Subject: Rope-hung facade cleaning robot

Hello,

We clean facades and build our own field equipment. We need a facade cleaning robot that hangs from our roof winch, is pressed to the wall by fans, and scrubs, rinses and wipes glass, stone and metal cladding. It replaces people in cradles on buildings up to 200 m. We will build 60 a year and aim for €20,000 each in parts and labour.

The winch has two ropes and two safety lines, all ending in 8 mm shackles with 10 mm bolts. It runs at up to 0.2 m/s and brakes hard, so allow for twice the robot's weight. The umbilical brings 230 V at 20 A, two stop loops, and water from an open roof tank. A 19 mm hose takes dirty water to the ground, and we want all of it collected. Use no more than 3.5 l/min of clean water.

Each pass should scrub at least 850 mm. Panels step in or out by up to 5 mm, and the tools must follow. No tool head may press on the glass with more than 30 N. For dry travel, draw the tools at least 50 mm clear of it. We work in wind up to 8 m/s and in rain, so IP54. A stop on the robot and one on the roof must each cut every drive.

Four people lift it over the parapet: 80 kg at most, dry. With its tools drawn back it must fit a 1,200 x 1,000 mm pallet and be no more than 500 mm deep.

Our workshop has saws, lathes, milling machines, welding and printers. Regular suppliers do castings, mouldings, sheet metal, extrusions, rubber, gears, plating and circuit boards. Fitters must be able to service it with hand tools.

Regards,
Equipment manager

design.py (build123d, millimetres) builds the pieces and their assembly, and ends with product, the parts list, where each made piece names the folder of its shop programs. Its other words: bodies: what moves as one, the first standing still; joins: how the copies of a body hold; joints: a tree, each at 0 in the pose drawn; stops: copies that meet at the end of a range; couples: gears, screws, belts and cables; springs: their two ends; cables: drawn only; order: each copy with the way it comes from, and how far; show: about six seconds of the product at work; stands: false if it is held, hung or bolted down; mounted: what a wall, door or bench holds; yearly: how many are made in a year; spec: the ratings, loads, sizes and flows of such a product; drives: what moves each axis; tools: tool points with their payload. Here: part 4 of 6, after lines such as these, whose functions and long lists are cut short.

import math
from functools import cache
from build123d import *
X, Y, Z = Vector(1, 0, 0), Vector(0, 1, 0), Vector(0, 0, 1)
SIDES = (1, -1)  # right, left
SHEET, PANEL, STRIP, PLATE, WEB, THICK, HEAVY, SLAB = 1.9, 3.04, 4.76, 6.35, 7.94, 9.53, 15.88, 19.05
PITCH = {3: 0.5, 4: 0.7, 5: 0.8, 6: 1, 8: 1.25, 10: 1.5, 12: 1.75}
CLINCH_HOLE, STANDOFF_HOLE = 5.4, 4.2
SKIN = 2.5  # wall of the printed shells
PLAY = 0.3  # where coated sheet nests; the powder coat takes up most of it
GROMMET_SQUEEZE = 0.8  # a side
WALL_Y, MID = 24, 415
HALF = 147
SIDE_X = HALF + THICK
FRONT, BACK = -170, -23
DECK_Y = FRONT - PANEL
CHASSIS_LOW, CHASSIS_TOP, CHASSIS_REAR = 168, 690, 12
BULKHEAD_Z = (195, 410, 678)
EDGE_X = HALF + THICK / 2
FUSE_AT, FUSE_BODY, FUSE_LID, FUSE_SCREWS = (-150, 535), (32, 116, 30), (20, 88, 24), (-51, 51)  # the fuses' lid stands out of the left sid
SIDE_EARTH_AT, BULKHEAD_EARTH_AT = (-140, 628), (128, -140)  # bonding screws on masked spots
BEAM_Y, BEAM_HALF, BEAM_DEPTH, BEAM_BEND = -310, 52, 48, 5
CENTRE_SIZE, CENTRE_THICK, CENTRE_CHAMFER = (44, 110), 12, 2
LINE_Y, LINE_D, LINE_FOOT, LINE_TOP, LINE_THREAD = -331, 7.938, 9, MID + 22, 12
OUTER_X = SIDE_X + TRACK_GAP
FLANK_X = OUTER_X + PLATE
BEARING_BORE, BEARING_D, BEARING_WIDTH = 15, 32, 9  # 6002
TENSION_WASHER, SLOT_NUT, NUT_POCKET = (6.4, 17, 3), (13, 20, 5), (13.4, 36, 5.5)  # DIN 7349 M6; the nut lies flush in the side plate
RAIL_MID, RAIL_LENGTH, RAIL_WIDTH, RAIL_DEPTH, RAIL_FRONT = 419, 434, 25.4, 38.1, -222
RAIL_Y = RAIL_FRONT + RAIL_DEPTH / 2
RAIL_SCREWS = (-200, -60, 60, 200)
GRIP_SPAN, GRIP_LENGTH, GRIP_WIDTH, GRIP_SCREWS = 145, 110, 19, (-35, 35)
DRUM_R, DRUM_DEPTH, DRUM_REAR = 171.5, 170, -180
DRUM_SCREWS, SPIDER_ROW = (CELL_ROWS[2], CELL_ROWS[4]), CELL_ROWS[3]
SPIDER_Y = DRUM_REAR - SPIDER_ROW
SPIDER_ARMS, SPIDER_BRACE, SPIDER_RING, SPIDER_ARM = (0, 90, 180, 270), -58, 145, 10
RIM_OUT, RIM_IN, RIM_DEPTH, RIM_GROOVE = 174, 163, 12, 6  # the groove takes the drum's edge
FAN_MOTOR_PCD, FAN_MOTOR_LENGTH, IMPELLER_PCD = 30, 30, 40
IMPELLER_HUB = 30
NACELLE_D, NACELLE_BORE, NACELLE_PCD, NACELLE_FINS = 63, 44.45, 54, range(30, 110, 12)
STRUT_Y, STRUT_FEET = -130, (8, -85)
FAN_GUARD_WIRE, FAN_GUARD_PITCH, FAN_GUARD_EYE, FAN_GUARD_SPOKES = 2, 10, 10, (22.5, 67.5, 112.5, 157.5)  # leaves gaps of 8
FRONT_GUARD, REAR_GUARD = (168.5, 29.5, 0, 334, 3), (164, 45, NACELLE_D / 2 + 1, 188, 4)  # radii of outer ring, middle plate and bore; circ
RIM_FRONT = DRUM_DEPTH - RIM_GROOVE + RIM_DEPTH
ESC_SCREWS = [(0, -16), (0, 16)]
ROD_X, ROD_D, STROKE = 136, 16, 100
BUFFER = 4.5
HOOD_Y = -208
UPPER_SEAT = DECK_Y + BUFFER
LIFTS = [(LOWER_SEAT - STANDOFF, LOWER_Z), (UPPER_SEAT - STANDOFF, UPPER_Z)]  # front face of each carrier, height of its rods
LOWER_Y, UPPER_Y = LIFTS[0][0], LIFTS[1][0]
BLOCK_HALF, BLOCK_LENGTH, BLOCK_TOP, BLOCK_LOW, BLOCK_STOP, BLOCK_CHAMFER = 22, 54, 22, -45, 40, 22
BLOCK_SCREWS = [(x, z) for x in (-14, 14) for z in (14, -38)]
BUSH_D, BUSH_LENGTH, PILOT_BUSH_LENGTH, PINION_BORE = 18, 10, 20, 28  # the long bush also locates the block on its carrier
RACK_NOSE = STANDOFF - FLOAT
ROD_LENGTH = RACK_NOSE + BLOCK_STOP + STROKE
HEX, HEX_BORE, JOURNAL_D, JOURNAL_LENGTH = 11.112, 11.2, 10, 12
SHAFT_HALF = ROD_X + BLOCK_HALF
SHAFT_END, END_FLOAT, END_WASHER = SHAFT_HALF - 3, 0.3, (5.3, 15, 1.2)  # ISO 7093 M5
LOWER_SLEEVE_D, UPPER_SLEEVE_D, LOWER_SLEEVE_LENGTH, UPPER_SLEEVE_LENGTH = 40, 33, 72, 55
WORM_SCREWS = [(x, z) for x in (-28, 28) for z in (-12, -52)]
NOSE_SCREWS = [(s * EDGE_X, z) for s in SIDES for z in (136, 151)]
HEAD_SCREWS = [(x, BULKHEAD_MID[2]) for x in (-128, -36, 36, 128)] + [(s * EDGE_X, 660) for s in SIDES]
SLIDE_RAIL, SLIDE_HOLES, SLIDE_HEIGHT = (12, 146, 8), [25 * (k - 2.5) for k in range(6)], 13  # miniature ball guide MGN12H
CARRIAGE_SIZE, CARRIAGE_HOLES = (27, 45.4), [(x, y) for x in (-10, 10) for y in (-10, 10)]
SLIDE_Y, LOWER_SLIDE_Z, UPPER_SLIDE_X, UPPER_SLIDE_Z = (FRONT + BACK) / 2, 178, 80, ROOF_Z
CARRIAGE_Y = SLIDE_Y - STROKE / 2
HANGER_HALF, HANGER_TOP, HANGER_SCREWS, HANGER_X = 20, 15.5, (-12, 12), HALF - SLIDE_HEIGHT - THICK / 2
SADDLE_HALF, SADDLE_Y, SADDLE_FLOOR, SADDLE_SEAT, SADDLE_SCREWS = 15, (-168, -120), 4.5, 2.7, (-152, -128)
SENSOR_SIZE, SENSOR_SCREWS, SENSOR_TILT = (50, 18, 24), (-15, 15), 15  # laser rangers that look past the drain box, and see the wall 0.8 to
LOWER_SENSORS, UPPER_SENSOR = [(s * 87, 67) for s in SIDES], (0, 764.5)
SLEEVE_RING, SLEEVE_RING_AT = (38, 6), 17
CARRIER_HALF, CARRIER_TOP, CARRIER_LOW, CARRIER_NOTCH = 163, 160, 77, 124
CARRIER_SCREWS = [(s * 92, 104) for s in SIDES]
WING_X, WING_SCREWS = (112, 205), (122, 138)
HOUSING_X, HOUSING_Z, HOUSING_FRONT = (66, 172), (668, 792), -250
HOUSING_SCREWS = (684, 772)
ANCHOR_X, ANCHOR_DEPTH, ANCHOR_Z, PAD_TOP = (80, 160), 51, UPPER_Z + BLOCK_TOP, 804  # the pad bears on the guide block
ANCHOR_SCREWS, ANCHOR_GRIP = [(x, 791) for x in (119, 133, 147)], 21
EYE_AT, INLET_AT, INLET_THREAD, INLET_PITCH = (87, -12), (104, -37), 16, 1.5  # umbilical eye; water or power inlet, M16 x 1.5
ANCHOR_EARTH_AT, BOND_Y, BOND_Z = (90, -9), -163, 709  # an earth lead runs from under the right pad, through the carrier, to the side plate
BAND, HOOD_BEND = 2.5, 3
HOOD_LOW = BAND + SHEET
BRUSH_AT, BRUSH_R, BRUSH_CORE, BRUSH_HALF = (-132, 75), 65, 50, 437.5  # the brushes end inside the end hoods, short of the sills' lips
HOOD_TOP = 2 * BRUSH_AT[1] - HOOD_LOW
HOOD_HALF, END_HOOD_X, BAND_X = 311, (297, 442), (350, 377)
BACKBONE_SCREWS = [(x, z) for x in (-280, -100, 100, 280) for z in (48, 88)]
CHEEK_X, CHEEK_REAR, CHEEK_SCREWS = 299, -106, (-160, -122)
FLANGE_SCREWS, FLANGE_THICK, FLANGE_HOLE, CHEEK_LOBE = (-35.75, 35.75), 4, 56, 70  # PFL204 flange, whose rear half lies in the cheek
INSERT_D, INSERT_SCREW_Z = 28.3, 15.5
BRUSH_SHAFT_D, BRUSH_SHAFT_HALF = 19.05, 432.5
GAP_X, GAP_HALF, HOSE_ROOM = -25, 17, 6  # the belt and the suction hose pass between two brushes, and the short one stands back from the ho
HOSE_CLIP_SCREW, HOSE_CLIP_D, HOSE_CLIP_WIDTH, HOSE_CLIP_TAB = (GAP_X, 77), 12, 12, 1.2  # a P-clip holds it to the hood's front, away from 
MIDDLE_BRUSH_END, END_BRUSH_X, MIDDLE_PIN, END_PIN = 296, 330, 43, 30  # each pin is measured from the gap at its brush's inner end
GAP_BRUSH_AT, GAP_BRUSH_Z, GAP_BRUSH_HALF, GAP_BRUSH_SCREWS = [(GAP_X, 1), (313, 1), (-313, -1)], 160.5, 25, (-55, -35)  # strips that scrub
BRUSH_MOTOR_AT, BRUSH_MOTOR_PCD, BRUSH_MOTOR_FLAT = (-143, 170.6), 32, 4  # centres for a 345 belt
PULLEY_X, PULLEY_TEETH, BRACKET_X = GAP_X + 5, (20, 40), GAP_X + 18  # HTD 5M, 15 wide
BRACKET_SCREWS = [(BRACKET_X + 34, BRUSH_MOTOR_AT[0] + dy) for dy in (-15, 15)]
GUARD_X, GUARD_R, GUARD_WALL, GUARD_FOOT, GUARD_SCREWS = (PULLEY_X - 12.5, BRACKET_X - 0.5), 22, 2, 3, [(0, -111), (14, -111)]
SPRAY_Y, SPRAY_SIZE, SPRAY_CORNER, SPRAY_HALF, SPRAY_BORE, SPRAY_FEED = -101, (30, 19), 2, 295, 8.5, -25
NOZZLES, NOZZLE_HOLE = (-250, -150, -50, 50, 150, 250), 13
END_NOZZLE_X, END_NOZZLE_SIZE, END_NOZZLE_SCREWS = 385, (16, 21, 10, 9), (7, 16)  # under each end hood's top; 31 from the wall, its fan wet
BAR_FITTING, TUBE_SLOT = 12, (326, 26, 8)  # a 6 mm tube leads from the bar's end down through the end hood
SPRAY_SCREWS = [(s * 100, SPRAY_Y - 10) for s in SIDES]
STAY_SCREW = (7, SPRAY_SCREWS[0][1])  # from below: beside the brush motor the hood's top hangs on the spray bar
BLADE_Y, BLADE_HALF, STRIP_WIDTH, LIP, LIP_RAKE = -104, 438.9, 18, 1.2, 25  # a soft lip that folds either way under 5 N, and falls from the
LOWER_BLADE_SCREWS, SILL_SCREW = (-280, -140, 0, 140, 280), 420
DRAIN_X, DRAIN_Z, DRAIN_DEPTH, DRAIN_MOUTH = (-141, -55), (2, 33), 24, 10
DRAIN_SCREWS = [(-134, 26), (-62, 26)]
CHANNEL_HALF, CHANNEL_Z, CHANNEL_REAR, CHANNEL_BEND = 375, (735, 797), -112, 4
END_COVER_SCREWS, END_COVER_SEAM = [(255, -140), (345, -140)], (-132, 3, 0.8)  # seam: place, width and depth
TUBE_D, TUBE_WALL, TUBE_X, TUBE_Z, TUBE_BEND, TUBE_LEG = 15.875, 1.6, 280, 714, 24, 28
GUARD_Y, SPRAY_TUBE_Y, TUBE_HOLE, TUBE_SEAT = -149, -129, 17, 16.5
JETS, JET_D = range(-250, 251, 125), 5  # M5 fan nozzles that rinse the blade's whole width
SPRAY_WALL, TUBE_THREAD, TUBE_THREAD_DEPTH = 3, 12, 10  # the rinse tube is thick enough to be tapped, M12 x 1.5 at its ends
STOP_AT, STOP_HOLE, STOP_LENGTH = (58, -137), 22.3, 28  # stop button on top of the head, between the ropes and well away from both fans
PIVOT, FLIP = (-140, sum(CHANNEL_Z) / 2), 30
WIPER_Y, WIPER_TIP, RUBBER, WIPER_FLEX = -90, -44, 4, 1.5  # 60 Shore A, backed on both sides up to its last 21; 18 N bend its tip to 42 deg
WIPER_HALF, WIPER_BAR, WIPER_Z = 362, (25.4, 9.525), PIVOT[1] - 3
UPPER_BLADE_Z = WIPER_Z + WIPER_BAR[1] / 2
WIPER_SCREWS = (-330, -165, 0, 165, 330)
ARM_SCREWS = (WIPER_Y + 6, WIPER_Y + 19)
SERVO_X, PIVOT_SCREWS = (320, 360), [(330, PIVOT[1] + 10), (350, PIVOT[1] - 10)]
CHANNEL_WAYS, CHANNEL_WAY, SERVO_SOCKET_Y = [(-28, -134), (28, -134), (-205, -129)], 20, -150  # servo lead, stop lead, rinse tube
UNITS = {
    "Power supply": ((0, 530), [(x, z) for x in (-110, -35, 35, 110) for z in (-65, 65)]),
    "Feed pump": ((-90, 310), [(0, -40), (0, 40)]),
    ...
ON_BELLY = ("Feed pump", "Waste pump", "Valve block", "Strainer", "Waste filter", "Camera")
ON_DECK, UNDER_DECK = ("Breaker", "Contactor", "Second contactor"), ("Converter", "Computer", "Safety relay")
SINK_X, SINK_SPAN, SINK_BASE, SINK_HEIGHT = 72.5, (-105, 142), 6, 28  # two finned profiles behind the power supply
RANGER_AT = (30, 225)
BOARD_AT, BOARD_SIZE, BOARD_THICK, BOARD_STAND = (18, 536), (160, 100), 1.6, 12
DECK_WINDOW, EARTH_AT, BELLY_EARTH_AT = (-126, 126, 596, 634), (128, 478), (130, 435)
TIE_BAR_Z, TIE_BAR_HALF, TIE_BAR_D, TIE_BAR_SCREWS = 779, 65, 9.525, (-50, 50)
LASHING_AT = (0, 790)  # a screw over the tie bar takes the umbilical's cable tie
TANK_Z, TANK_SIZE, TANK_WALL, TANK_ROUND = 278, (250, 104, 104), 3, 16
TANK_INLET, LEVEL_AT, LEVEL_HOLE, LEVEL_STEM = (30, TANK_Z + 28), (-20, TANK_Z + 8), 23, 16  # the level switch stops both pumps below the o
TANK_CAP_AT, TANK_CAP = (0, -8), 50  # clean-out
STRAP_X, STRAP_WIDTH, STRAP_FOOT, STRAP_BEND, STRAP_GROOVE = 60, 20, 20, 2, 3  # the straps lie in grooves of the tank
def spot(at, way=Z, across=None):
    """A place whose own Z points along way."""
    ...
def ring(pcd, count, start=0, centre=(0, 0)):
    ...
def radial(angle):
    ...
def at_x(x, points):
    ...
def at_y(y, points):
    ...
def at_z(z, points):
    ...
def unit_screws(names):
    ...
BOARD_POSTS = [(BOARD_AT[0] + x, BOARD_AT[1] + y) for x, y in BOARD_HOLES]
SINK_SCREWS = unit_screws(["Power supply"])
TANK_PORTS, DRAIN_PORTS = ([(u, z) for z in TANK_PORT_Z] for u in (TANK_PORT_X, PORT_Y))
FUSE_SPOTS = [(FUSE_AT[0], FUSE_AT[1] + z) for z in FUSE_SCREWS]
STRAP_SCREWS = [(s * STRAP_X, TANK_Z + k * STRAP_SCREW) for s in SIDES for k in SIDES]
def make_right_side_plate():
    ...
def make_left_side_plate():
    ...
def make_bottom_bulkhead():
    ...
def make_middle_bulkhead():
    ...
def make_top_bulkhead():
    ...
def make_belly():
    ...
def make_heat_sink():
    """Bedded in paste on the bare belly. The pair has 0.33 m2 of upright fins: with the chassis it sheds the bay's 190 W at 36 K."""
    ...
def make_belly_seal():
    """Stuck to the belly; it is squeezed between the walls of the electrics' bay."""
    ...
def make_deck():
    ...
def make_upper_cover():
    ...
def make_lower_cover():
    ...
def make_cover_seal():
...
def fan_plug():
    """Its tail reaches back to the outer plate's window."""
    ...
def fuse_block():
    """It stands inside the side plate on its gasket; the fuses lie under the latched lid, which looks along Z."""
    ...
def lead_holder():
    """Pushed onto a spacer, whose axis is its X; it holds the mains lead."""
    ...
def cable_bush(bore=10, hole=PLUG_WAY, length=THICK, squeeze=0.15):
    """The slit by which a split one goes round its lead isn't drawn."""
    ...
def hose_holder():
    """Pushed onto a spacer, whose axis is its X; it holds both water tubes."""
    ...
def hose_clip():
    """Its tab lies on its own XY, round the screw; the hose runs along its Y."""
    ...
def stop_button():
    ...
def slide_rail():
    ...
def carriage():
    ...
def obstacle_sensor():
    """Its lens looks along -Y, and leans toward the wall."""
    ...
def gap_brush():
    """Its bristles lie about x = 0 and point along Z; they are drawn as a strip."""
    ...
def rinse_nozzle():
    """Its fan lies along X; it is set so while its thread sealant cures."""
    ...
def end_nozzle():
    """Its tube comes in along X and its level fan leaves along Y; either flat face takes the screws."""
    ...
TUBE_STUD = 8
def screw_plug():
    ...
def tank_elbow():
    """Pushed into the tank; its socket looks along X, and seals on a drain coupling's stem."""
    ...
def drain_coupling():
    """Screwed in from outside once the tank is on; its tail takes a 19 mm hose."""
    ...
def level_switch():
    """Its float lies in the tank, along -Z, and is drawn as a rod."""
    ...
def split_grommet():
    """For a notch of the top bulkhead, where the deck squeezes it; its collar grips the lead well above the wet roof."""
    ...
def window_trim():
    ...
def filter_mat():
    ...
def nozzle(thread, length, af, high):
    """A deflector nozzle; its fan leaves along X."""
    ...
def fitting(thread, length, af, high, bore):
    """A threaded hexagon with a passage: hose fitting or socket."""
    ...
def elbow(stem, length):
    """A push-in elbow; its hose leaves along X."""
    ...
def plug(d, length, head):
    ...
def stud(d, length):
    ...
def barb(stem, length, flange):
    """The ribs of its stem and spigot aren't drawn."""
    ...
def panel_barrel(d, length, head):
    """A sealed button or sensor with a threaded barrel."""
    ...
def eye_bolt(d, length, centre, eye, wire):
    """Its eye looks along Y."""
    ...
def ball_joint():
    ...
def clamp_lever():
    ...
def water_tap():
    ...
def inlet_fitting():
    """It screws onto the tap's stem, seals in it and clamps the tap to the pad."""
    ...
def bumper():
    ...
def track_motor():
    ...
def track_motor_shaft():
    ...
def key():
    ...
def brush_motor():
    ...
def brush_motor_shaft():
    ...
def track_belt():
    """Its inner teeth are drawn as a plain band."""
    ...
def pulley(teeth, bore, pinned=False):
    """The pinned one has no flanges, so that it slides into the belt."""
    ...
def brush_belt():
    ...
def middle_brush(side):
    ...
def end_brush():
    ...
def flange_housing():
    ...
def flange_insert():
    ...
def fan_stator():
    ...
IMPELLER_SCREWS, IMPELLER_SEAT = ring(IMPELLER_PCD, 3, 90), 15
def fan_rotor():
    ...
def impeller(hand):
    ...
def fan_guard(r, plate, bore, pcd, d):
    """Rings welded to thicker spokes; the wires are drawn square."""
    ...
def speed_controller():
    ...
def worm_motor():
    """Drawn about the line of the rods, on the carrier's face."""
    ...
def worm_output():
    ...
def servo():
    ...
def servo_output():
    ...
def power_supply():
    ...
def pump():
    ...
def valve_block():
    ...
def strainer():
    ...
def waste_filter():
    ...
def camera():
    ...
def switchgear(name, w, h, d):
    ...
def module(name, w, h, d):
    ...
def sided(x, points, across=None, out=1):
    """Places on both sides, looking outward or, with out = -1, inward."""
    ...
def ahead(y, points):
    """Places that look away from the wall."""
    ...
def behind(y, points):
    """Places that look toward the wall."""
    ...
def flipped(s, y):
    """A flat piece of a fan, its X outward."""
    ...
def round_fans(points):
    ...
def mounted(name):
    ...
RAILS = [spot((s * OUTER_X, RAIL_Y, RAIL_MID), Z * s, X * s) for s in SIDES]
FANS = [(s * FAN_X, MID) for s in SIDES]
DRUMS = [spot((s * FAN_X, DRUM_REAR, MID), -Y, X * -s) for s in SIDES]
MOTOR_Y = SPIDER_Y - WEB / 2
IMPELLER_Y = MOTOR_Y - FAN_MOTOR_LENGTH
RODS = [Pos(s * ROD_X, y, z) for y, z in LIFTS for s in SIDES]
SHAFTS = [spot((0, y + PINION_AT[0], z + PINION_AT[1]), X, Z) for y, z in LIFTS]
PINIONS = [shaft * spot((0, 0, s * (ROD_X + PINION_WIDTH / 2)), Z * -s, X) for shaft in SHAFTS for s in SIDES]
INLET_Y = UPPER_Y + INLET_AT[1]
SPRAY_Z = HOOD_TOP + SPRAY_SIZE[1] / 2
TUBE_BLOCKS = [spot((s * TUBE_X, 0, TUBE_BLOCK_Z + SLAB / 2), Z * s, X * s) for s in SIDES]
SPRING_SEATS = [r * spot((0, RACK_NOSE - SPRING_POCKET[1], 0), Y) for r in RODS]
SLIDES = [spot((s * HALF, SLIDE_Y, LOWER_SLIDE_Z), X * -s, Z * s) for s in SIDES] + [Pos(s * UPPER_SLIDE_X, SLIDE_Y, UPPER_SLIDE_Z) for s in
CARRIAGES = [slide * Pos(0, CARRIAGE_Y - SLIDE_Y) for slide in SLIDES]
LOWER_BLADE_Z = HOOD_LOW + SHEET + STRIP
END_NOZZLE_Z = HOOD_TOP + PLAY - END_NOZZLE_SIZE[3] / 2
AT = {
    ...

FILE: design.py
    "Rail screw": sided(FLANK_X, [(RAIL_Y, RAIL_MID + z) for z in RAIL_SCREWS]),
    "Grip": [r * Pos(-RAIL_WIDTH, 0, k * GRIP_SPAN) for r in RAILS for k in SIDES],
    "Grip screw": [r * spot((-RAIL_WIDTH - 6, 0, z), -X) for r in RAILS for z in GRIP_SPOTS],
    "Bumper": sided(OUTER_X, EARS, out=-1),
    "Bumper screw": sided(FLANK_X, EARS),
    # Fans
    "Strut": [flipped(s, STRUT_Y + THICK / 2) for s in SIDES],
    "Strut screw": sided(OUTER_X, STRUT_SCREWS, out=-1),
    "Speed controller": ahead(STRUT_Y, FANS),
    "Controller screw": behind(STRUT_Y + THICK, round_fans(ESC_SCREWS)),
    "Drum": DRUMS,
    "Rim": [d * Pos(0, 0, DRUM_DEPTH - RIM_GROOVE) for d in DRUMS],
    "Front guard": [d * Pos(0, 0, RIM_FRONT) for d in DRUMS],
    "Front guard screw": [d * Pos(*p, RIM_FRONT + FAN_GUARD_WIRE) for d in DRUMS for p in ring(FRONT_GUARD[3], 4)],
    "Rear guard": behind(SPIDER_Y + WEB / 2, FANS),
    "Rear guard screw": behind(SPIDER_Y + WEB / 2 + FAN_GUARD_WIRE, round_fans(ring(REAR_GUARD[3], 4))),
    "Spider": [flipped(s, SPIDER_Y) for s in SIDES],
    "Spider screw": [d * spot(radial(a) * DRUM_R + Z * SPIDER_ROW, radial(a)) for d in DRUMS for a in SPIDER_ARMS[1:]],
    "Post spider screw": sided(SIDE_X, [(SPIDER_Y, MID)], out=-1),
    "Drum screw": [d * spot((DRUM_R - SHEET - 0.06, 0, z), -X) for d in DRUMS for z in DRUM_SCREWS],
    "Nacelle": behind(SPIDER_Y + WEB / 2, FANS),
    "Nacelle screw": ahead(MOTOR_Y, round_fans(ring(NACELLE_PCD, 4))) + behind(STRUT_Y + THICK, round_fans(ring(NACELLE_PCD, 4))),
    "Fan stator": ahead(MOTOR_Y, FANS),
    "Fan rotor": ahead(MOTOR_Y, FANS),
    "Fan motor screw": behind(SPIDER_Y + WEB / 2, round_fans(ring(FAN_MOTOR_PCD, 4, 45))),
    "Right impeller": ahead(IMPELLER_Y, FANS[:1]),
    "Left impeller": ahead(IMPELLER_Y, FANS[1:]),
    "Impeller screw": ahead(IMPELLER_Y - IMPELLER_SEAT, round_fans(IMPELLER_SCREWS)),
    "Spinner": ahead(IMPELLER_Y - IMPELLER_HUB, FANS),
    "Spinner screw": [p * spot((s * (3.99 + 6), 0, SPINNER_SCREW_Z), X * s) for p in ahead(IMPELLER_Y - IMPELLER_HUB, FANS) for s in SIDES],
    # Lifts, lower one first
    "Lower carrier": [Pos(0, LOWER_Y)],
    "Upper carrier": [Pos(0, UPPER_Y)],
    "Carrier screw": ahead(LOWER_Y, NOSE_SCREWS),
    "Head screw": ahead(UPPER_Y, HEAD_SCREWS),
    "Lift motor": [Pos(0, *lift) for lift in LIFTS],
    "Lift motor hub": SHAFTS,
    "Lift motor screw": [Pos(0, *lift) * p for lift in LIFTS for p in behind(THICK, WORM_SCREWS)],
    "Cross shaft": SHAFTS,
    "Pinion": PINIONS,
    "Pinion screw": [p * spot((HEX / 2 + 5, 0, PINION_SCREW_Z), X) for p in PINIONS],
    "Guide block": RODS,
    "Block screw": [r * p for r in RODS for p in behind(THICK, BLOCK_SCREWS)],
    "Guide bush": [r * spot((0, -BLOCK_STOP + BUSH_LENGTH, 0), -Y) for r in RODS],
    "Pilot bush": [r * spot((0, THICK - PILOT_BUSH_LENGTH, 0), Y) for r in RODS],
    "Shaft bush": [shaft * spot((0, 0, s * (SHAFT_HALF - JOURNAL_LENGTH)), Z * s) for shaft in SHAFTS for s in SIDES],
    "Shaft washer": [shaft * spot((0, 0, s * SHAFT_END), Z * s) for shaft in SHAFTS for s in SIDES],
    "Shaft screw": [shaft * spot((0, 0, s * (SHAFT_END + END_WASHER[2])), Z * s) for shaft in SHAFTS for s in SIDES],
    "Rack": [r * spot((0, RACK_NOSE, 0), -Y, -Z) for r in RODS],
    "Stop washer": [r * spot((0, RACK_NOSE - ROD_LENGTH, 0), -Y) for r in RODS],
    "Stop screw": [r * spot((0, RACK_NOSE - ROD_LENGTH - PANEL, 0), -Y) for r in RODS],
    "Buffer": [r * spot((0, THICK, 0), Y) for r in RODS],
    "Rack screw": SPRING_SEATS,
    "Float spring": SPRING_SEATS,
    "Guide rail": SLIDES,
    "Guide carriage": CARRIAGES,
    "Guide rail screw": [slide * Pos(0, y, SLIDE_RAIL[2] - 4.5) for slide in SLIDES for y in SLIDE_HOLES],
    "Hanger": [Pos(s * HANGER_X, CARRIAGE_Y, LOWER_SLIDE_Z) for s in SIDES],
    "Carriage screw": [c * Pos(*p, SLIDE_HEIGHT + THICK) for c in CARRIAGES[:2] for p in CARRIAGE_HOLES],
    "Saddle": [Pos(s * UPPER_SLIDE_X) for s in SIDES],
    "Saddle screw": [c * Pos(*p, SLIDE_HEIGHT + SADDLE_SEAT) for c in CARRIAGES[2:] for p in CARRIAGE_HOLES],
    "Hanger screw": [spot(p, -Z) for p in at_z(HOOD_TOP - SHEET, HANGER_SPOTS)] + [Pos(p) for p in at_z(CHANNEL_Z[0] + PANEL, SADDLE_SPOTS)],
    "Obstacle sensor": ahead(LOWER_Y, LOWER_SENSORS) + [spot(p, -Y, -X) for p in at_y(UPPER_Y, [UPPER_SENSOR])],
    "Sensor screw": [p for (y, _), sensors in zip(LIFTS, (LOWER_SENSORS, [UPPER_SENSOR])) for p in behind(y + THICK, [(x + dx, z) for x, z in sensors for dx in SENSOR_SCREWS])],
    "Lower sleeve": [r * spot((0, -BLOCK_LENGTH, 0), -Y) for r in RODS[:2]],
    "Upper sleeve": [r * spot((0, -BLOCK_LENGTH, 0), -Y) for r in RODS[2:]],
    "Lower dome": [r * spot((0, -BLOCK_LENGTH - LOWER_SLEEVE_LENGTH, 0), -Y) for r in RODS[:2]],
    "Upper dome": [r * spot((0, -BLOCK_LENGTH - UPPER_SLEEVE_LENGTH, 0), -Y) for r in RODS[2:]],
    "Sleeve ring": [r * spot((0, -BLOCK_LENGTH - SLEEVE_RING_AT, 0), -Y) for r in RODS[2:]],
    "Carrier cover": [Pos(0, LOWER_Y)],
    "Carrier cover screw": ahead(LOWER_Y - 4, CARRIER_SCREWS),
    "Wing": [spot((0, LOWER_Y, CARRIER_TOP + PLATE / 2), Z * s, X * s) for s in SIDES],
    "Wing screw": [Pos(s * x, LOWER_Y + THICK / 2, CARRIER_TOP + PLATE) for s in SIDES for x in WING_SCREWS],
    "Tie bar": [Pos(0, UPPER_Y - TIE_BAR_D / 2, TIE_BAR_Z)],
    "Tie bar screw": behind(DECK_Y, [(x, TIE_BAR_Z) for x in TIE_BAR_SCREWS]),
    "Lashing screw": ahead(UPPER_Y, [LASHING_AT]),
    "Right housing": [Pos(0, UPPER_Y)],
    "Left housing": [Pos(0, UPPER_Y)],
    "Housing screw": sided(HOUSING_X[1], [(UPPER_Y + THICK / 2, z) for z in HOUSING_SCREWS]),
    "Right anchor": [Pos(0, UPPER_Y)],
    "Left anchor": [Pos(0, UPPER_Y)],
    "Anchor screw": ahead(UPPER_Y - ANCHOR_GRIP, [(s * x, z) for s in SIDES for x, z in ANCHOR_SCREWS]),
    "Umbilical eye": [Pos(-EYE_AT[0], UPPER_Y + EYE_AT[1], PAD_TOP)],
    "Water tap": [Pos(-INLET_AT[0], INLET_Y, PAD_TOP)],
    "Inlet fitting": [spot((-INLET_AT[0], INLET_Y, ANCHOR_Z), -Z, X)],
    "Power socket": [Pos(INLET_AT[0], INLET_Y, PAD_TOP)],
    "Earth screw": [*sided(HALF, [SIDE_EARTH_AT], out=-1), Pos(*BULKHEAD_EARTH_AT, BULKHEAD_Z[1] + THICK), spot((*BULKHEAD_EARTH_AT, BULKHEAD_Z[2]), -Z),
                    Pos(EDGE_X, BOND_Y, CHASSIS_TOP), Pos(0, UPPER_Y) * spot((*ANCHOR_EARTH_AT, ANCHOR_Z), -Z)],
    # Brush head
    "Backbone": [Pos(0, HOOD_Y)],
    "Hood": [Pos()],
    "Hood screw": behind(HOOD_Y + SHEET, BACKBONE_SCREWS),
    "Hose clip": [spot(p, Y, X) for p in at_y(HOOD_Y + SHEET, [HOSE_CLIP_SCREW])],
    "Hose clip screw": behind(HOOD_Y + SHEET + HOSE_CLIP_TAB, [HOSE_CLIP_SCREW]),
    "Right end hood": [Pos()],
    "Left end hood": [Pos()],
    "Sill": [spot((0, SILL_MID, HOOD_LOW), Z, Y * -s) for s in SIDES],
    "Band": [Pos(BAND_X[0]), Pos(-BAND_X[1])],
    "Cheek": [Pos(CHEEK_X), Pos(-CHEEK_X - THICK)],
    "Cheek screw": [spot((s * x, y, z), way) for z, way in ((HOOD_TOP + SHEET + PLAY, Z), (BAND, -Z)) for s in SIDES for x, y in CHEEK_SPOTS],
    "Flange housing": sided(CHEEK_X + THICK, [BRUSH_AT], Z),
    "Flange insert": sided(CHEEK_X + THICK, [BRUSH_AT], Y),
    "Flange screw": sided(CHEEK_X + THICK + FLANGE_THICK, [(BRUSH_AT[0], BRUSH_AT[1] + z) for z in FLANGE_SCREWS]),
    "Insert screw": behind(BRUSH_AT[0] + BRUSH_SHAFT_D / 2 + 4, [(s * (CHEEK_X + THICK + INSERT_SCREW_Z), BRUSH_AT[1]) for s in SIDES]),
    "Brush shaft": [spot((0, *BRUSH_AT), X, Y)],
    "Middle brush": [spot((GAP_X + GAP_HALF, *BRUSH_AT), X, Y)],
    "Short brush": [spot((GAP_X - GAP_HALF, *BRUSH_AT), -X, Y)],
    "End brush": sided(END_BRUSH_X, [BRUSH_AT], Y),
    "Brush pin": behind(BRUSH_AT[0] - BRUSH_CORE / 2, [(x, BRUSH_AT[1]) for x in BRUSH_PINS]),
    "Brush pulley": [spot((PULLEY_X, *BRUSH_AT), X, Y)],
    "Motor pulley": [spot((PULLEY_X, *BRUSH_MOTOR_AT), X, Z)],
    "Pulley screw": [Pos(PULLEY_X, BRUSH_MOTOR_AT[0], BRUSH_MOTOR_AT[1] + BRUSH_MOTOR_FLAT + 8)],
    "Brush belt": [Pos(PULLEY_X)],
    "Motor bracket": [spot((BRACKET_X, BRUSH_MOTOR_AT[0], HOOD_TOP), Z, -Y)],
    "Hood nut": [spot(p, -Z) for p in at_z(HOOD_TOP - SHEET, BRACKET_SCREWS + SPRAY_SCREWS)],
    "Bracket screw": [Pos(p) for p in at_z(HOOD_TOP + PANEL, BRACKET_SCREWS)],
    "Brush motor": [spot((BRACKET_X + PANEL, *BRUSH_MOTOR_AT), -X, Y)],
    "Brush motor shaft": [spot((BRACKET_X + PANEL, *BRUSH_MOTOR_AT), -X, Y)],
    "Brush motor screw": [spot((BRACKET_X, BRUSH_MOTOR_AT[0] + y, BRUSH_MOTOR_AT[1] + z), -X) for y, z in BRUSH_MOTOR_SCREWS],
    "Spray bar": [Pos(0, SPRAY_Y, SPRAY_Z)],
    "Bar screw": [Pos(p) for p in at_z(BAR_TOP, SPRAY_SCREWS)],
    "Stay screw": [spot((*STAY_SCREW, HOOD_TOP - SHEET), -Z)],
    "Bar fitting": sided(SPRAY_HALF, [(SPRAY_Y, SPRAY_Z)], Z),
    "End nozzle": [spot((s * END_NOZZLE_X, SPRAY_Y, END_NOZZLE_Z), Z * s, X * s) for s in SIDES],
    "End nozzle screw": [Pos(s * (END_NOZZLE_X + x), SPRAY_Y, HOOD_TOP + PLAY + SHEET) for s in SIDES for x in END_NOZZLE_SCREWS],
    "Belt guard": [Pos()],
    "Belt guard screw": [Pos(p) for p in at_z(BAR_TOP + GUARD_FOOT, GUARD_SCREWS)],
    "Nozzle": [spot((x, SPRAY_Y, HOOD_TOP), -Z, Y) for x in NOZZLES],
    "Bar elbow": [spot((SPRAY_FEED, SPRAY_Y, BAR_TOP), Z, -X)],
    "Gap brush": [spot((x, SPRAY_Y + SPRAY_SIZE[0] / 2, GAP_BRUSH_Z), Y, X * s) for x, s in GAP_BRUSH_AT],
    "Gap brush screw": behind(SPRAY_Y + SPRAY_SIZE[0] / 2 + 4, GAP_BRUSH_SPOTS),
    "Lower blade": [Pos(0, BLADE_Y, LOWER_BLADE_Z)],
    "Lower strip": [Pos(0, BLADE_Y, HOOD_LOW + SHEET)],
    "Lower clamp": [Pos(0, BLADE_Y, LOWER_BLADE_Z + LIP)],
    "Lower blade screw": [spot((x, STRIP_Y, HOOD_LOW), -Z) for x in LOWER_BLADE_SCREWS],
    "Sill screw": [spot((s * SILL_SCREW, STRIP_Y, HOOD_LOW - SHEET), -Z) for s in SIDES],
    "Drain box": [Pos(0, HOOD_Y)],
    "Drain screw": behind(HOOD_Y + SHEET, DRAIN_SCREWS),
    "Drain barb": [Pos(0, HOOD_Y) * spot(DRAIN_OUTLET, X)],
    "Drain plug": ahead(HOOD_Y - DRAIN_DEPTH, [DRAIN_PLUG]),
    # Wiper head
    "Channel": [Pos()],
    "Right end cover": [Pos()],
    "Left end cover": [Pos()],
    "Channel nut": [spot((s * x, y, CHANNEL_Z[1] - PANEL), -Z) for s in SIDES for x, y in END_COVER_SCREWS],
    "Channel grommet": [spot(p, -Z) for p in at_z(CHANNEL_Z[0], CHANNEL_WAYS)],
    "End cover screw": [Pos(s * x, y, CHANNEL_Z[1] + SKIN) for s in SIDES for x, y in END_COVER_SCREWS],
    "Stop button": [Pos(*STOP_AT, CHANNEL_Z[1])],
    "Stop nut": [spot((*STOP_AT, CHANNEL_Z[1] - PANEL), -Z, X)],
    "Guard tube": [Pos(0, GUARD_Y, TUBE_Z)],
    "Spray tube": [Pos(0, SPRAY_TUBE_Y, TUBE_Z)],
    "Rinse nozzle": behind(SPRAY_TUBE_Y + TUBE_D / 2, [(x, TUBE_Z) for x in JETS]),
    "Tube block": TUBE_BLOCKS,
    "Tube block screw": ahead(UPPER_SEAT, TUBE_BLOCK_SPOTS),
    "Tube screw": [b * spot((-TUBE_D / 2 - 10, y, 0), -X) for b in TUBE_BLOCKS for y in (GUARD_Y, SPRAY_TUBE_Y)],
    "Tube elbow": [Pos(-TUBE_X, SPRAY_TUBE_Y, TUBE_Z + TUBE_TOP)],
    "Tube plug": [Pos(TUBE_X, SPRAY_TUBE_Y, TUBE_Z + TUBE_TOP)],
    "Wiper servo": [Pos()],
    "Servo shaft": [spot((-SERVO_X[1], *PIVOT), -X, Z)],
    "Servo screw": ahead(UPPER_SEAT, PIVOT_SPOTS[2:]),
    "Pivot block": [Pos()],
    "Pivot screw": ahead(UPPER_SEAT, PIVOT_SPOTS[:2]),
    "Pivot pin": [spot((WIPER_HALF + THICK - 30, *PIVOT), X)],
    "Wiper arm": [Pos(WIPER_HALF), Pos(-WIPER_HALF - THICK)],
    "Arm set screw": [Pos(s * (WIPER_HALF + THICK / 2), PIVOT[0], PIVOT[1] + flat + 6) for s, flat in zip(SIDES, (4, 3.2))],
    "Wiper bar": [Pos(0, WIPER_Y, WIPER_Z)],
    "Arm screw": sided(WIPER_HALF + THICK, [(y, WIPER_Z) for y in ARM_SCREWS]),
    "Upper blade": [Pos(0, WIPER_Y, UPPER_BLADE_Z)],
    "Upper strip": [Pos(0, WIPER_Y, UPPER_BLADE_Z + RUBBER)],
    "Upper blade screw": [Pos(x, WIPER_Y + STRIP_WIDTH / 2, UPPER_BLADE_Z + RUBBER + SHEET) for x in WIPER_SCREWS],
    # Electrics and water
    "Power supply": mounted("Power supply"),
    "Heat sink": behind(BACK + PANEL, [(s * SINK_X, UNITS["Power supply"][0][1]) for s in SIDES]),
    "Sink screw": behind(BACK + PANEL + SINK_BASE, SINK_SCREWS),
    "Feed pump": mounted("Feed pump"),
    "Waste pump": mounted("Waste pump"),
    "Valve block": mounted("Valve block"),
    "Strainer": mounted("Strainer"),
    "Waste filter": mounted("Waste filter"),
    "Camera": mounted("Camera"),
    "Breaker": mounted("Breaker"),
    "Contactor": mounted("Contactor"),
    "Second contactor": mounted("Second contactor"),
    "Safety relay": mounted("Safety relay"),
    "Converter": mounted("Converter"),
    "Fuse block": [spot((-HALF, *FUSE_AT), -X, -Y)],
    "Fuse block screw": [spot(p, -X) for p in at_x(-SIDE_X, FUSE_SPOTS)],
    "Computer": mounted("Computer"),
    "Unit screw": behind(BACK + PANEL, unit_screws(ON_BELLY)) + behind(FRONT, unit_screws(ON_DECK)) + ahead(DECK_Y, unit_screws(UNDER_DECK)),
    "Ranger": behind(BACK + PANEL, [RANGER_AT]),
    "Ranger nut": ahead(BACK, [RANGER_AT]),
    "Earth stud": behind(DECK_Y, [EARTH_AT]) + ahead(BACK + PANEL, [BELLY_EARTH_AT]),
    "Earth nut": behind(FRONT, [EARTH_AT]) + ahead(BACK, [BELLY_EARTH_AT]),

    "Standoff": ahead(FRONT, BOARD_POSTS),
    "Controller board": ahead(FRONT - BOARD_STAND, [BOARD_AT]),
    "Board screw": ahead(FRONT - BOARD_STAND - BOARD_THICK, BOARD_POSTS),
    "Tank": ahead(DECK_Y, [(0, TANK_Z)]),
    "Tank barb": behind(DECK_Y, [TANK_INLET]),
    "Tank elbow": [spot(p, Y, X) for p in at_y(DECK_Y, TANK_PORTS)],
    "Level seal": behind(DECK_Y, [LEVEL_AT]),
    "Level switch": behind(DECK_Y, [LEVEL_AT]),
    "Tank cap": ahead(DECK_Y - TANK_SIZE[2], [(TANK_CAP_AT[0], TANK_Z + TANK_CAP_AT[1])]),
    "Tank strap": ahead(DECK_Y, [(s * STRAP_X, TANK_Z) for s in SIDES]),
    "Strap screw": ahead(DECK_Y - SHEET, STRAP_SCREWS),
}

if __name__ == "__main__":
    assembly = Compound(children=[
        *[at * make_right_side_plate() for at in AT["Right side plate"]],  # Right side plate
        *[at * make_left_side_plate() for at in AT["Left side plate"]],  # Left side plate
        *[at * make_bottom_bulkhead() for at in AT["Bottom bulkhead"]],  # Bottom bulkhead
        *[at * make_middle_bulkhead() for at in AT["Middle bulkhead"]],  # Middle bulkhead
        *[at * make_top_bulkhead() for at in AT["Top bulkhead"]],  # Top bulkhead
        *[at * button_screw(5, 20) for at in AT["Bulkhead screw"]],  # Bulkhead screw
        *[at * make_belly() for at in AT["Belly"]],  # Belly
        *[at * button_screw(4, 12) for at in AT["Belly screw"]],  # Belly screw
        *[at * make_belly_seal() for at in AT["Belly seal"]],  # Belly seal
        *[at * make_deck() for at in AT["Deck"]],  # Deck
        *[at * window_trim() for at in AT["Window trim"]],  # Window trim
        *[at * button_screw(4, 12) for at in AT["Deck screw"]],  # Deck screw
        *[at * clinch_nut() for at in AT["Deck nut"]],  # Deck nut
        *[at * gland() for at in AT["Gland"]],  # Gland
        *[at * mains_gland() for at in AT["Mains gland"]],  # Mains gland
        *[at * fan_socket() for at in AT["Fan socket"]],  # Fan socket
        *[at * fan_plug() for at in AT["Fan plug"]],  # Fan plug
        *[at * cable_bush() for at in AT["Cable bush"]],  # Cable bush
        *[at * cable_bush(4.1, squeeze=GROMMET_SQUEEZE) for at in AT["Riser grommet"]],  # Riser grommet
        *[at * cable_bush(5.1, squeeze=GROMMET_SQUEEZE) for at in AT["Brush grommet"]],  # Brush grommet
        *[at * split_grommet() for at in AT["Lead grommet"]],  # Lead grommet
        *[at * drain_coupling() for at in AT["Return coupling"]],  # Return coupling
        *[at * make_upper_cover() for at in AT["Upper cover"]],  # Upper cover
        *[at * make_lower_cover() for at in AT["Lower cover"]],  # Lower cover
        *[at * make_cover_seal() for at in AT["Cover seal"]],  # Cover seal
        *[at * filter_mat() for at in AT["Filter mat"]],  # Filter mat
        *[at * make_cover_clamp() for at in AT["Cover clamp"]],  # Cover clamp
        *[at * button_screw(4, 10) for at in AT["Cover screw"]],  # Cover screw
        *[at * make_louvre() for at in AT["Louvre"]],  # Louvre
        *[at * tapping_screw(2.9, 9.5) for at in AT["Louvre screw"]],  # Louvre screw
        *[at * panel_barrel(16, 26, 18) for at in AT["Button"]],  # Button
        *[at * nut(16, 19, 3) for at in AT["Button nut"]],  # Button nut
        *[at * make_post() for at in AT["Post"]],  # Post
        *[at * cap_screw(6, 30) for at in AT["Post screw"]],  # Post screw
        *[at * make_beam() for at in AT["Beam"]],  # Beam
        *[at * button_screw(6, 16) for at in AT["Beam screw"]],  # Beam screw
        *[at * make_centre_plate() for at in AT["Centre plate"]],  # Centre plate
        *[at * button_screw(4, 10) for at in AT["Centre screw"]],  # Centre screw
        *[at * ball_joint() for at in AT["Ball joint"]],  # Ball joint
        *[at * eye_bolt(4, 8, BEAM_Y - CENTRE_THICK - LINE_Y, 8.4, 4) for at in AT["Line ring"]],  # Line ring
        *[at * make_line_rod() for at in AT["Line rod"]],  # Line rod
        *[at * make_rod_guide() for at in AT["Rod guide"]],  # Rod guide
        *[at * button_screw(5, 16) for at in AT["Guide screw"]],  # Guide screw
        *[at * make_ferrule() for at in AT["Ferrule"]],  # Ferrule
        *[at * clamp_lever() for at in AT["Clamp lever"]],  # Clamp lever
        *[at * track_motor() for at in AT["Track motor"]],  # Track motor
        *[at * track_motor_shaft() for at in AT["Track motor shaft"]],  # Track motor shaft
        *[at * key() for at in AT["Key"]],  # Key
        *[at * button_screw(4, 16) for at in AT["Track motor screw"]],  # Track motor screw
        *[at * make_track_wheel() for at in AT["Track wheel"]],  # Track wheel
        *[at * make_stub_axle() for at in AT["Stub axle"]],  # Stub axle
        *[at * sleeve(BEARING_BORE, 20.4, BEARING_WIDTH) for at in AT["Bearing inner"]],  # Bearing inner
        *[at * sleeve(20.8, BEARING_D, BEARING_WIDTH) for at in AT["Bearing outer"]],  # Bearing outer
        *[at * make_hub_boss() for at in AT["Hub boss"]],  # Hub boss
        *[at * button_screw(4, 12) for at in AT["Boss screw"]],  # Boss screw
        *[at * make_hub_cap() for at in AT["Hub cap"]],  # Hub cap
        *[at * button_screw(5, 16) for at in AT["Cap screw"]],  # Cap screw
        *[at * make_roller_axle() for at in AT["Roller axle"]],  # Roller axle
        *[at * make_tension_axle() for at in AT["Tension axle"]],  # Tension axle
        *[at * hose_holder() for at in AT["Hose holder"]],  # Hose holder
        *[at * lead_holder() for at in AT["Lead holder"]],  # Lead holder
        *[at * make_roller() for at in AT["Roller"]],  # Roller
        *[at * sleeve(*TENSION_WASHER) for at in AT["Axle washer"]],  # Axle washer
        *[at * cap_screw(6, 80) for at in AT["Axle bolt"]],  # Axle bolt
        *[at * sleeve(*TENSION_WASHER) for at in AT["Tension washer"]],  # Tension washer
        *[at * cap_screw(6, 80) for at in AT["Tension bolt"]],  # Tension bolt
        *[at * slot_nut() for at in AT["Tension nut"]],  # Tension nut
        *[at * track_belt() for at in AT["Track belt"]],  # Track belt
        *[at * make_outer_plate() for at in AT["Outer plate"]],  # Outer plate
        *[at * make_rail() for at in AT["Rail"]],  # Rail
        *[at * button_screw(5, 16) for at in AT["Rail screw"]],  # Rail screw
        *[at * make_grip() for at in AT["Grip"]],  # Grip
        *[at * cap_screw(5, 16) for at in AT["Grip screw"]],  # Grip screw
        *[at * bumper() for at in AT["Bumper"]],  # Bumper
        *[at * button_screw(6, 16) for at in AT["Bumper screw"]],  # Bumper screw
        *[at * make_strut() for at in AT["Strut"]],  # Strut
        *[at * button_screw(5, 16) for at in AT["Strut screw"]],  # Strut screw
        *[at * speed_controller() for at in AT["Speed controller"]],  # Speed controller
        *[at * button_screw(4, 16) for at in AT["Controller screw"]],  # Controller screw
        *[at * make_drum() for at in AT["Drum"]],  # Drum
        *[at * make_rim() for at in AT["Rim"]],  # Rim
        *[at * fan_guard(*FRONT_GUARD) for at in AT["Front guard"]],  # Front guard
        *[at * button_screw(3, 6) for at in AT["Front guard screw"]],  # Front guard screw
        *[at * fan_guard(*REAR_GUARD) for at in AT["Rear guard"]],  # Rear guard
        *[at * button_screw(4, 8) for at in AT["Rear guard screw"]],  # Rear guard screw
        *[at * make_spider() for at in AT["Spider"]],  # Spider
        *[at * button_screw(4, 10) for at in AT["Spider screw"]],  # Spider screw
        *[at * cap_screw(4, 30) for at in AT["Post spider screw"]],  # Post spider screw
        *[at * button_screw(6, 16) for at in AT["Drum screw"]],  # Drum screw
        *[at * make_nacelle() for at in AT["Nacelle"]],  # Nacelle
        *[at * button_screw(4, 16) for at in AT["Nacelle screw"]],  # Nacelle screw
        *[at * fan_stator() for at in AT["Fan stator"]],  # Fan stator
        *[at * fan_rotor() for at in AT["Fan rotor"]],  # Fan rotor
        *[at * cap_screw(4, 14) for at in AT["Fan motor screw"]],  # Fan motor screw
        *[at * impeller(1) for at in AT["Right impeller"]],  # Right impeller
        *[at * impeller(-1) for at in AT["Left impeller"]],  # Left impeller
        *[at * cap_screw(4, 20) for at in AT["Impeller screw"]],  # Impeller screw
        *[at * make_spinner() for at in AT["Spinner"]],  # Spinner
        *[at * set_screw(4, 6) for at in AT["Spinner screw"]],  # Spinner screw
        *[at * make_lower_carrier() for at in AT["Lower carrier"]],  # Lower carrier
        *[at * make_upper_carrier() for at in AT["Upper carrier"]],  # Upper carrier
        *[at * cap_screw(5, 20) for at in AT["Carrier screw"]],  # Carrier screw
        *[at * cap_screw(5, 25) for at in AT["Head screw"]],  # Head screw
        *[at * worm_motor() for at in AT["Lift motor"]],  # Lift motor
        *[at * worm_output() for at in AT["Lift motor hub"]],  # Lift motor hub
        *[at * button_screw(4, 16) for at in AT["Lift motor screw"]],  # Lift motor screw
        *[at * make_cross_shaft() for at in AT["Cross shaft"]],  # Cross shaft
        *[at * make_pinion() for at in AT["Pinion"]],  # Pinion
        *[at * set_screw(4, 5) for at in AT["Pinion screw"]],  # Pinion screw
        *[at * make_guide_block() for at in AT["Guide block"]],  # Guide block
        *[at * button_screw(5, 20) for at in AT["Block screw"]],  # Block screw
        *[at * sleeve(ROD_D, BUSH_D, BUSH_LENGTH) for at in AT["Guide bush"]],  # Guide bush
        *[at * sleeve(ROD_D, BUSH_D, PILOT_BUSH_LENGTH) for at in AT["Pilot bush"]],  # Pilot bush
        *[at * make_shaft_bush() for at in AT["Shaft bush"]],  # Shaft bush
        *[at * sleeve(*END_WASHER) for at in AT["Shaft washer"]],  # Shaft washer
        *[at * button_screw(5, 10) for at in AT["Shaft screw"]],  # Shaft screw
        *[at * make_rack() for at in AT["Rack"]],  # Rack
        *[at * make_stop_washer() for at in AT["Stop washer"]],  # Stop washer
        *[at * button_screw(6, 12) for at in AT["Stop screw"]],  # Stop screw
        *[at * sleeve(ROD_D + 1, 24, BUFFER) for at in AT["Buffer"]],  # Buffer
        *[at * shoulder_screw() for at in AT["Rack screw"]],  # Rack screw
        *[at * make_float_spring() for at in AT["Float spring"]],  # Float spring
        *[at * slide_rail() for at in AT["Guide rail"]],  # Guide rail
        *[at * carriage() for at in AT["Guide carriage"]],  # Guide carriage
        *[at * cap_screw(3, 8) for at in AT["Guide rail screw"]],  # Guide rail screw
        *[at * make_hanger() for at in AT["Hanger"]],  # Hanger
        *[at * cap_screw(3, 12) for at in AT["Carriage screw"]],  # Carriage screw
        *[at * make_saddle() for at in AT["Saddle"]],  # Saddle
        *[at * button_screw(3, 6) for at in AT["Saddle screw"]],  # Saddle screw
        *[at * button_screw(5, 12) for at in AT["Hanger screw"]],  # Hanger screw
        *[at * obstacle_sensor() for at in AT["Obstacle sensor"]],  # Obstacle sensor
        *[at * button_screw(4, 16) for at in AT["Sensor screw"]],  # Sensor screw
        *[at * make_lower_sleeve() for at in AT["Lower sleeve"]],  # Lower sleeve
        *[at * make_upper_sleeve() for at in AT["Upper sleeve"]],  # Upper sleeve
        *[at * make_lower_dome() for at in AT["Lower dome"]],  # Lower dome
        *[at * make_upper_dome() for at in AT["Upper dome"]],  # Upper dome
        *[at * make_sleeve_ring() for at in AT["Sleeve ring"]],  # Sleeve ring
        *[at * make_carrier_cover() for at in AT["Carrier cover"]],  # Carrier cover
        *[at * cap_screw(4, 12) for at in AT["Carrier cover screw"]],  # Carrier cover screw
        *[at * make_wing() for at in AT["Wing"]],  # Wing
        *[at * button_screw(5, 16) for at in AT["Wing screw"]],  # Wing screw
        *[at * make_tie_bar() for at in AT["Tie bar"]],  # Tie bar
        *[at * button_screw(4, 16) for at in AT["Tie bar screw"]],  # Tie bar screw
        *[at * button_screw(4, 8) for at in AT["Lashing screw"]],  # Lashing screw
        *[at * make_right_housing() for at in AT["Right housing"]],  # Right housing
        *[at * make_left_housing() for at in AT["Left housing"]],  # Left housing
        *[at * button_screw(4, 10) for at in AT["Housing screw"]],  # Housing screw
        *[at * make_right_anchor() for at in AT["Right anchor"]],  # Right anchor
        *[at * make_left_anchor() for at in AT["Left anchor"]],  # Left anchor
        *[at * cap_screw(6, 30) for at in AT["Anchor screw"]],  # Anchor screw
        *[at * eye_bolt(6, 12, 14, 11, 5) for at in AT["Umbilical eye"]],  # Umbilical eye
        *[at * water_tap() for at in AT["Water tap"]],  # Water tap
        *[at * inlet_fitting() for at in AT["Inlet fitting"]],  # Inlet fitting
        *[at * power_socket() for at in AT["Power socket"]],  # Power socket
        *[at * button_screw(4, 8) for at in AT["Earth screw"]],  # Earth screw
        *[at * make_backbone() for at in AT["Backbone"]],  # Backbone
        *[at * make_hood() for at in AT["Hood"]],  # Hood
        *[at * button_screw(5, 10) for at in AT["Hood screw"]],  # Hood screw
        *[at * hose_clip() for at in AT["Hose clip"]],  # Hose clip
        *[at * button_screw(5, 10) for at in AT["Hose clip screw"]],  # Hose clip screw
        *[at * make_right_end_hood() for at in AT["Right end hood"]],  # Right end hood
        *[at * make_left_end_hood() for at in AT["Left end hood"]],  # Left end hood
        *[at * make_sill() for at in AT["Sill"]],  # Sill
        *[at * make_band() for at in AT["Band"]],  # Band
        *[at * make_cheek() for at in AT["Cheek"]],  # Cheek
        *[at * button_screw(4, 12) for at in AT["Cheek screw"]],  # Cheek screw
        *[at * flange_housing() for at in AT["Flange housing"]],  # Flange housing
        *[at * flange_insert() for at in AT["Flange insert"]],  # Flange insert
        *[at * button_screw(8, 12) for at in AT["Flange screw"]],  # Flange screw
        *[at * set_screw(4, 4) for at in AT["Insert screw"]],  # Insert screw
        *[at * make_brush_shaft() for at in AT["Brush shaft"]],  # Brush shaft
        *[at * middle_brush(1) for at in AT["Middle brush"]],  # Middle brush
        *[at * middle_brush(-1) for at in AT["Short brush"]],  # Short brush
        *[at * end_brush() for at in AT["End brush"]],  # End brush
        *[at * sleeve(0, 5, BRUSH_CORE) for at in AT["Brush pin"]],  # Brush pin
        *[at * pulley(PULLEY_TEETH[1], BRUSH_SHAFT_D + 0.02, pinned=True) for at in AT["Brush pulley"]],  # Brush pulley
        *[at * pulley(PULLEY_TEETH[0], 10) for at in AT["Motor pulley"]],  # Motor pulley
        *[at * set_screw(4, 8) for at in AT["Pulley screw"]],  # Pulley screw
        *[at * brush_belt() for at in AT["Brush belt"]],  # Brush belt
        *[at * make_motor_bracket() for at in AT["Motor bracket"]],  # Motor bracket
        *[at * clinch_nut() for at in AT["Hood nut"]],  # Hood nut
        *[at * button_screw(4, 8) for at in AT["Bracket screw"]],  # Bracket screw
        *[at * brush_motor() for at in AT["Brush motor"]],  # Brush motor
        *[at * brush_motor_shaft() for at in AT["Brush motor shaft"]],  # Brush motor shaft
        *[at * hexagon_screw(4, 10, 7, 2.8) for at in AT["Brush motor screw"]],  # Brush motor screw
        *[at * make_spray_bar() for at in AT["Spray bar"]],  # Spray bar
        *[at * button_screw(4, 25) for at in AT["Bar screw"]],  # Bar screw
        *[at * button_screw(4, 8) for at in AT["Stay screw"]],  # Stay screw
        *[at * fitting(10, 8, 12, BAR_FITTING, 4) for at in AT["Bar fitting"]],  # Bar fitting
        *[at * end_nozzle() for at in AT["End nozzle"]],  # End nozzle
        *[at * button_screw(3, 8) for at in AT["End nozzle screw"]],  # End nozzle screw
        *[at * make_belt_guard() for at in AT["Belt guard"]],  # Belt guard
        *[at * button_screw(4, 10) for at in AT["Belt guard screw"]],  # Belt guard screw
        *[at * nozzle(6, 5, 10, 5.5) for at in AT["Nozzle"]],  # Nozzle
        *[at * elbow(6, 5) for at in AT["Bar elbow"]],  # Bar elbow
        *[at * gap_brush() for at in AT["Gap brush"]],  # Gap brush
        *[at * button_screw(4, 10) for at in AT["Gap brush screw"]],  # Gap brush screw
        *[at * make_lower_blade() for at in AT["Lower blade"]],  # Lower blade
        *[at * make_lower_strip() for at in AT["Lower strip"]],  # Lower strip
        *[at * make_lower_clamp() for at in AT["Lower clamp"]],  # Lower clamp
        *[at * button_screw(4, 12) for at in AT["Lower blade screw"]],  # Lower blade screw
        *[at * button_screw(4, 16) for at in AT["Sill screw"]],  # Sill screw
        *[at * make_drain_box() for at in AT["Drain box"]],  # Drain box
        *[at * tapping_screw(2.9, 9.5) for at in AT["Drain screw"]],  # Drain screw
        *[at * barb(8, 10, 11) for at in AT["Drain barb"]],  # Drain barb
        *[at * plug(10.4, 5, 15) for at in AT["Drain plug"]],  # Drain plug
        *[at * make_channel() for at in AT["Channel"]],  # Channel
        *[at * make_right_end_cover() for at in AT["Right end cover"]],  # Right end cover
        *[at * make_left_end_cover() for at in AT["Left end cover"]],  # Left end cover
        *[at * clinch_nut() for at in AT["Channel nut"]],  # Channel nut
        *[at * cable_bush(16, CHANNEL_WAY, 4) for at in AT["Channel grommet"]],  # Channel grommet
        *[at * button_screw(4, 8) for at in AT["End cover screw"]],  # End cover screw
        *[at * stop_button() for at in AT["Stop button"]],  # Stop button
        *[at * nut(22, 27, 4) for at in AT["Stop nut"]],  # Stop nut
        *[at * make_guard_tube() for at in AT["Guard tube"]],  # Guard tube
        *[at * make_spray_tube() for at in AT["Spray tube"]],  # Spray tube
        *[at * rinse_nozzle() for at in AT["Rinse nozzle"]],  # Rinse nozzle
        *[at * make_tube_block() for at in AT["Tube block"]],  # Tube block
        *[at * button_screw(4, 10) for at in AT["Tube block screw"]],  # Tube block screw
        *[at * set_screw(5, 10) for at in AT["Tube screw"]],  # Tube screw
        *[at * elbow(TUBE_THREAD, TUBE_STUD) for at in AT["Tube elbow"]],  # Tube elbow
        *[at * screw_plug() for at in AT["Tube plug"]],  # Tube plug
        *[at * servo() for at in AT["Wiper servo"]],  # Wiper servo
        *[at * servo_output() for at in AT["Servo shaft"]],  # Servo shaft
        *[at * button_screw(4, 10) for at in AT["Servo screw"]],  # Servo screw
        *[at * make_pivot_block() for at in AT["Pivot block"]],  # Pivot block
        *[at * tapping_screw(2.9, 13) for at in AT["Pivot screw"]],  # Pivot screw
        *[at * sleeve(0, 8, 30) for at in AT["Pivot pin"]],  # Pivot pin
        *[at * make_wiper_arm() for at in AT["Wiper arm"]],  # Wiper arm
        *[at * set_screw(4, 6) for at in AT["Arm set screw"]],  # Arm set screw
        *[at * make_wiper_bar() for at in AT["Wiper bar"]],  # Wiper bar
        *[at * button_screw(4, 16) for at in AT["Arm screw"]],  # Arm screw
        *[at * make_upper_blade() for at in AT["Upper blade"]],  # Upper blade
        *[at * make_upper_strip() for at in AT["Upper strip"]],  # Upper strip
        *[at * button_screw(4, 12) for at in AT["Upper blade screw"]],  # Upper blade screw
        *[at * power_supply() for at in AT["Power supply"]],  # Power supply
        *[at * make_heat_sink() for at in AT["Heat sink"]],  # Heat sink
        *[at * cap_screw(4, 16) for at in AT["Sink screw"]],  # Sink screw
        *[at * pump() for at in AT["Feed pump"]],  # Feed pump
        *[at * pump() for at in AT["Waste pump"]],  # Waste pump
        *[at * valve_block() for at in AT["Valve block"]],  # Valve block
        *[at * strainer() for at in AT["Strainer"]],  # Strainer
        *[at * waste_filter() for at in AT["Waste filter"]],  # Waste filter
        *[at * camera() for at in AT["Camera"]],  # Camera
        *[at * switchgear("Breaker", 36, 82, 68) for at in AT["Breaker"]],  # Breaker
        *[at * switchgear("Contactor", 36, 76, 70) for at in AT["Contactor"]],  # Contactor
        *[at * switchgear("Contactor", 36, 76, 70) for at in AT["Second contactor"]],  # Second contactor
        *[at * module("Safety relay", 80, 36, 32) for at in AT["Safety relay"]],  # Safety relay
        *[at * module("Converter", 90, 76, 32) for at in AT["Converter"]],  # Converter
        *[at * fuse_block() for at in AT["Fuse block"]],  # Fuse block
        *[at * button_screw(4, 16) for at in AT["Fuse block screw"]],  # Fuse block screw
        *[at * module("Computer", 110, 40, 32) for at in AT["Computer"]],  # Computer
        *[at * button_screw(4, 10) for at in AT["Unit screw"]],  # Unit screw
        *[at * panel_barrel(18, 45, 22) for at in AT["Ranger"]],  # Ranger
        *[at * nut(18, 24, 4) for at in AT["Ranger nut"]],  # Ranger nut
        *[at * stud(4, 14) for at in AT["Earth stud"]],  # Earth stud
        *[at * lock_nut(4, 7, 3.2, 5) for at in AT["Earth nut"]],  # Earth nut
        *[at * sleeve(3, STANDOFF_HOLE, BOARD_STAND) for at in AT["Standoff"]],  # Standoff
        *[at * make_controller_board() for at in AT["Controller board"]],  # Controller board
        *[at * button_screw(3, 8) for at in AT["Board screw"]],  # Board screw
        *[at * make_tank() for at in AT["Tank"]],  # Tank
        *[at * barb(12, TANK_WALL + 3, 18) for at in AT["Tank barb"]],  # Tank barb
        *[at * tank_elbow() for at in AT["Tank elbow"]],  # Tank elbow
        *[at * cable_bush(LEVEL_STEM - 1, LEVEL_HOLE, 8, 0.3) for at in AT["Level seal"]],  # Level seal
        *[at * level_switch() for at in AT["Level switch"]],  # Level switch
        *[at * plug(TANK_CAP + 0.6, 8, TANK_CAP + 10) for at in AT["Tank cap"]],  # Tank cap
        *[at * make_tank_strap() for at in AT["Tank strap"]],  # Tank strap
        *[at * button_screw(4, 8) for at in AT["Strap screw"]],  # Strap screw
    ])


# The product

ALU, BENT, STAINLESS, FREE_STAINLESS = "aluminium 6061-T6", "aluminium 5052-H32", "stainless steel 304", "stainless steel 303"
BLUE, LIGHT, GREY, DARK = "#0a8cf5 paint", "#77777a paint", "#515153 paint", "#2c2c2e paint"
BLUE_ANODISED, GREY_ANODISED, DARK_ANODISED = (colour.replace("paint", "anodised aluminium") for colour in (BLUE, GREY, DARK))
BLACK, GREY_PLASTIC, BRISTLE, SILVER, STEEL = "#262628 plastic", "#48484a plastic", "#c4c4c6 plastic", "#b9b9bc paint", "stainless steel"
FAN_MOTOR = "brushless outrunner motor 6215, 48 V 1500 W, 170 rpm/V, IP65"
TRACK_MOTOR = "brushless geared motor 48 V 60 W, 56:1, with encoder, CAN driver and lip seal"
BRUSH_MOTOR = "brushless geared motor 48 V 150 W, 5:1, with Hall sensors, CAN driver, lip seal and a moulded-on flexing lead with an M12 plug"
LIFT_MOTOR = "flat DC worm-geared motor 24 V 30 W, 120:1, self-locking, with encoder and hexagon hub"
WIPER_SERVO = "sealed servo actuator 24 V 12 W, 3 N m rated and 6 N m stall, with position sensor"
FLANGE_BEARING = "sealed stainless two-bolt flange bearing PFL204-12, bore 19.05"
BALL_GUIDE = "stainless miniature linear ball guide MGN12H, sealed, rail 146 long"
CONTACTOR = "two-pole DC safety contactor 60 V 100 A with mirror contact, coil 24 V 3 W"


def made(folder, material, finish, **more):
    return {"folder": folder, "material": material, "finish": finish, **more}


def standard(name):
    """Screws are A2 stainless, the button heads blackened; those in metal threads are set with medium thread-locker. Bearings are sealed and stainless."""
    if "GLAND" in name:
        return {"bought": name, "finish": BLACK}
    return {"bought": name, "finish": "blackened steel" if "ISO7380" in name else STEEL, **({"material": STAINLESS} if name.startswith("ISO") else {})}


def bought(name, grams, finish, threads=(), **more):
    return {"bought": name, "grams": grams, "finish": finish, **({"threads": list(threads)} if threads else {}), **more}


def male(d, length, pitch=None):
    return [{"male": True, "d": d, "pitch": pitch or PITCH[d], "from": [0, 0, 0], "to": [0, 0, -length]}]


def female(d, points, way, depth, pitch=None):
    return [{"male": False, "d": d, "pitch": pitch or PITCH[d], "from": list(p), "to": list(Vector(p) + way * depth)} for p in points]


def one(name, k=0):
    return f"{name}-{k + 1}"


def share(name, k=0, of=1):
    """The numbers of the k-th equal share of a piece's copies: a side, a lift, a hub."""
    count = len(AT[name]) // of
    return range(k * count, (k + 1) * count)


def copies(*names, k=0, of=1):
    return [one(name, i) for name in names for i in share(name, k, of)]


def put(name, which=None, way=None, travel=60, together=()):
    """Steps that bring these copies in: along way, or each along its own Z."""
    steps = {}
    for i in share(name) if which is None else which:
        along = Vector(way) if way else Plane(AT[name][i]).z_dir
        steps.setdefault(tuple(round(v, 4) + 0 for v in along), []).extend(one(n, i) for n in (name, *together))
    return [{"put": names, "from": list(along), "travel": travel} for along, names in steps.items()]


def group(name, steps, way, travel):
    """Built on the bench, then brought in as one."""
    return [{"group": name, "steps": steps}, {"put": ["@" + name], "from": list(way), "travel": travel}]


def laid_round(name, k=0):
    return [{"put": [one(name, k)], "in_place": "wound"}]


def slide_steps(i):
    """The carriage is run aside for the two screws that it covers."""
    screws = share("Guide rail screw", i, 4)
    return [*put("Guide rail", [i], travel=30, together=["Guide carriage"]), *put("Guide rail screw", screws[2:], travel=30),
            *[{**step, "aside": {one("Guide carriage", i): [0, STROKE, 0]}} for step in put("Guide rail screw", screws[:2], travel=30)]]


def side_steps(k):
    out, half = X * SIDES[k], lambda name: share(name, k, 2)
    return [*put(f"{SIDE_NAMES[k].title()} side plate"), *put("Track motor", [k], -out, 180, ["Track motor shaft"]), *put("Track motor screw", half("Track motor screw")), *put("Key", [k], -Y),
            *put("Bearing outer", [4 + k], out, together=["Bearing inner"]), *put("Fan socket", [k]), *put("Earth screw", [k]),
            *slide_steps(k), *put("Hanger", [k], -out), *put("Carriage screw", half("Carriage screw"))]


def crawler_steps(k):
    out, half, side = X * SIDES[k], lambda name: share(name, k, 2), SIDE_NAMES[k]
    hubs = half("Track wheel")
    flank = [*put("Outer plate", [k]), *put("Hub boss", hubs), *put("Boss screw", half("Boss screw")), *put("Bearing outer", hubs, -out, together=["Bearing inner"]),
             *put("Rail", [k], -out), *put("Rail screw", half("Rail screw")), *put("Grip", half("Grip"), -out), *put("Grip screw", half("Grip screw")),
             *put("Bumper", half("Bumper")), *put("Bumper screw", half("Bumper screw")), *put("Strut", [k], out, 170), *put("Strut screw", half("Strut screw")),
             *put("Speed controller", [k], travel=90), *put("Controller screw", half("Controller screw"))]
    return [*put("Post", [k], out), *put("Post screw", half("Post screw")),
            *group(side + " sprocket set", [*put("Track wheel", hubs[:1]), *put("Stub axle", hubs[:1])], out, 100),
            *group(side + " idler set", [*put("Track wheel", hubs[1:]), *put("Stub axle", [hubs[1], 4 + k])], out, 100),
            *put("Roller axle", half("Roller axle"), travel=100), *put("Tension axle", [k], travel=100), *put("Roller", half("Roller"), travel=100), *put(("Lead holder", "Hose holder")[k], None, out), *laid_round("Track belt", k),
            *group(side + " flank", flank, out, 120), *put("Axle washer", half("Axle washer"), travel=20), *put("Axle bolt", half("Axle bolt"), travel=110), *put("Tension washer", [k], travel=20),
            *put("Tension bolt", [k], travel=110), *put("Tension nut", [k], travel=20),
            *put("Hub cap", hubs), *put("Cap screw", hubs), *put("Fan plug", [k], travel=80)]
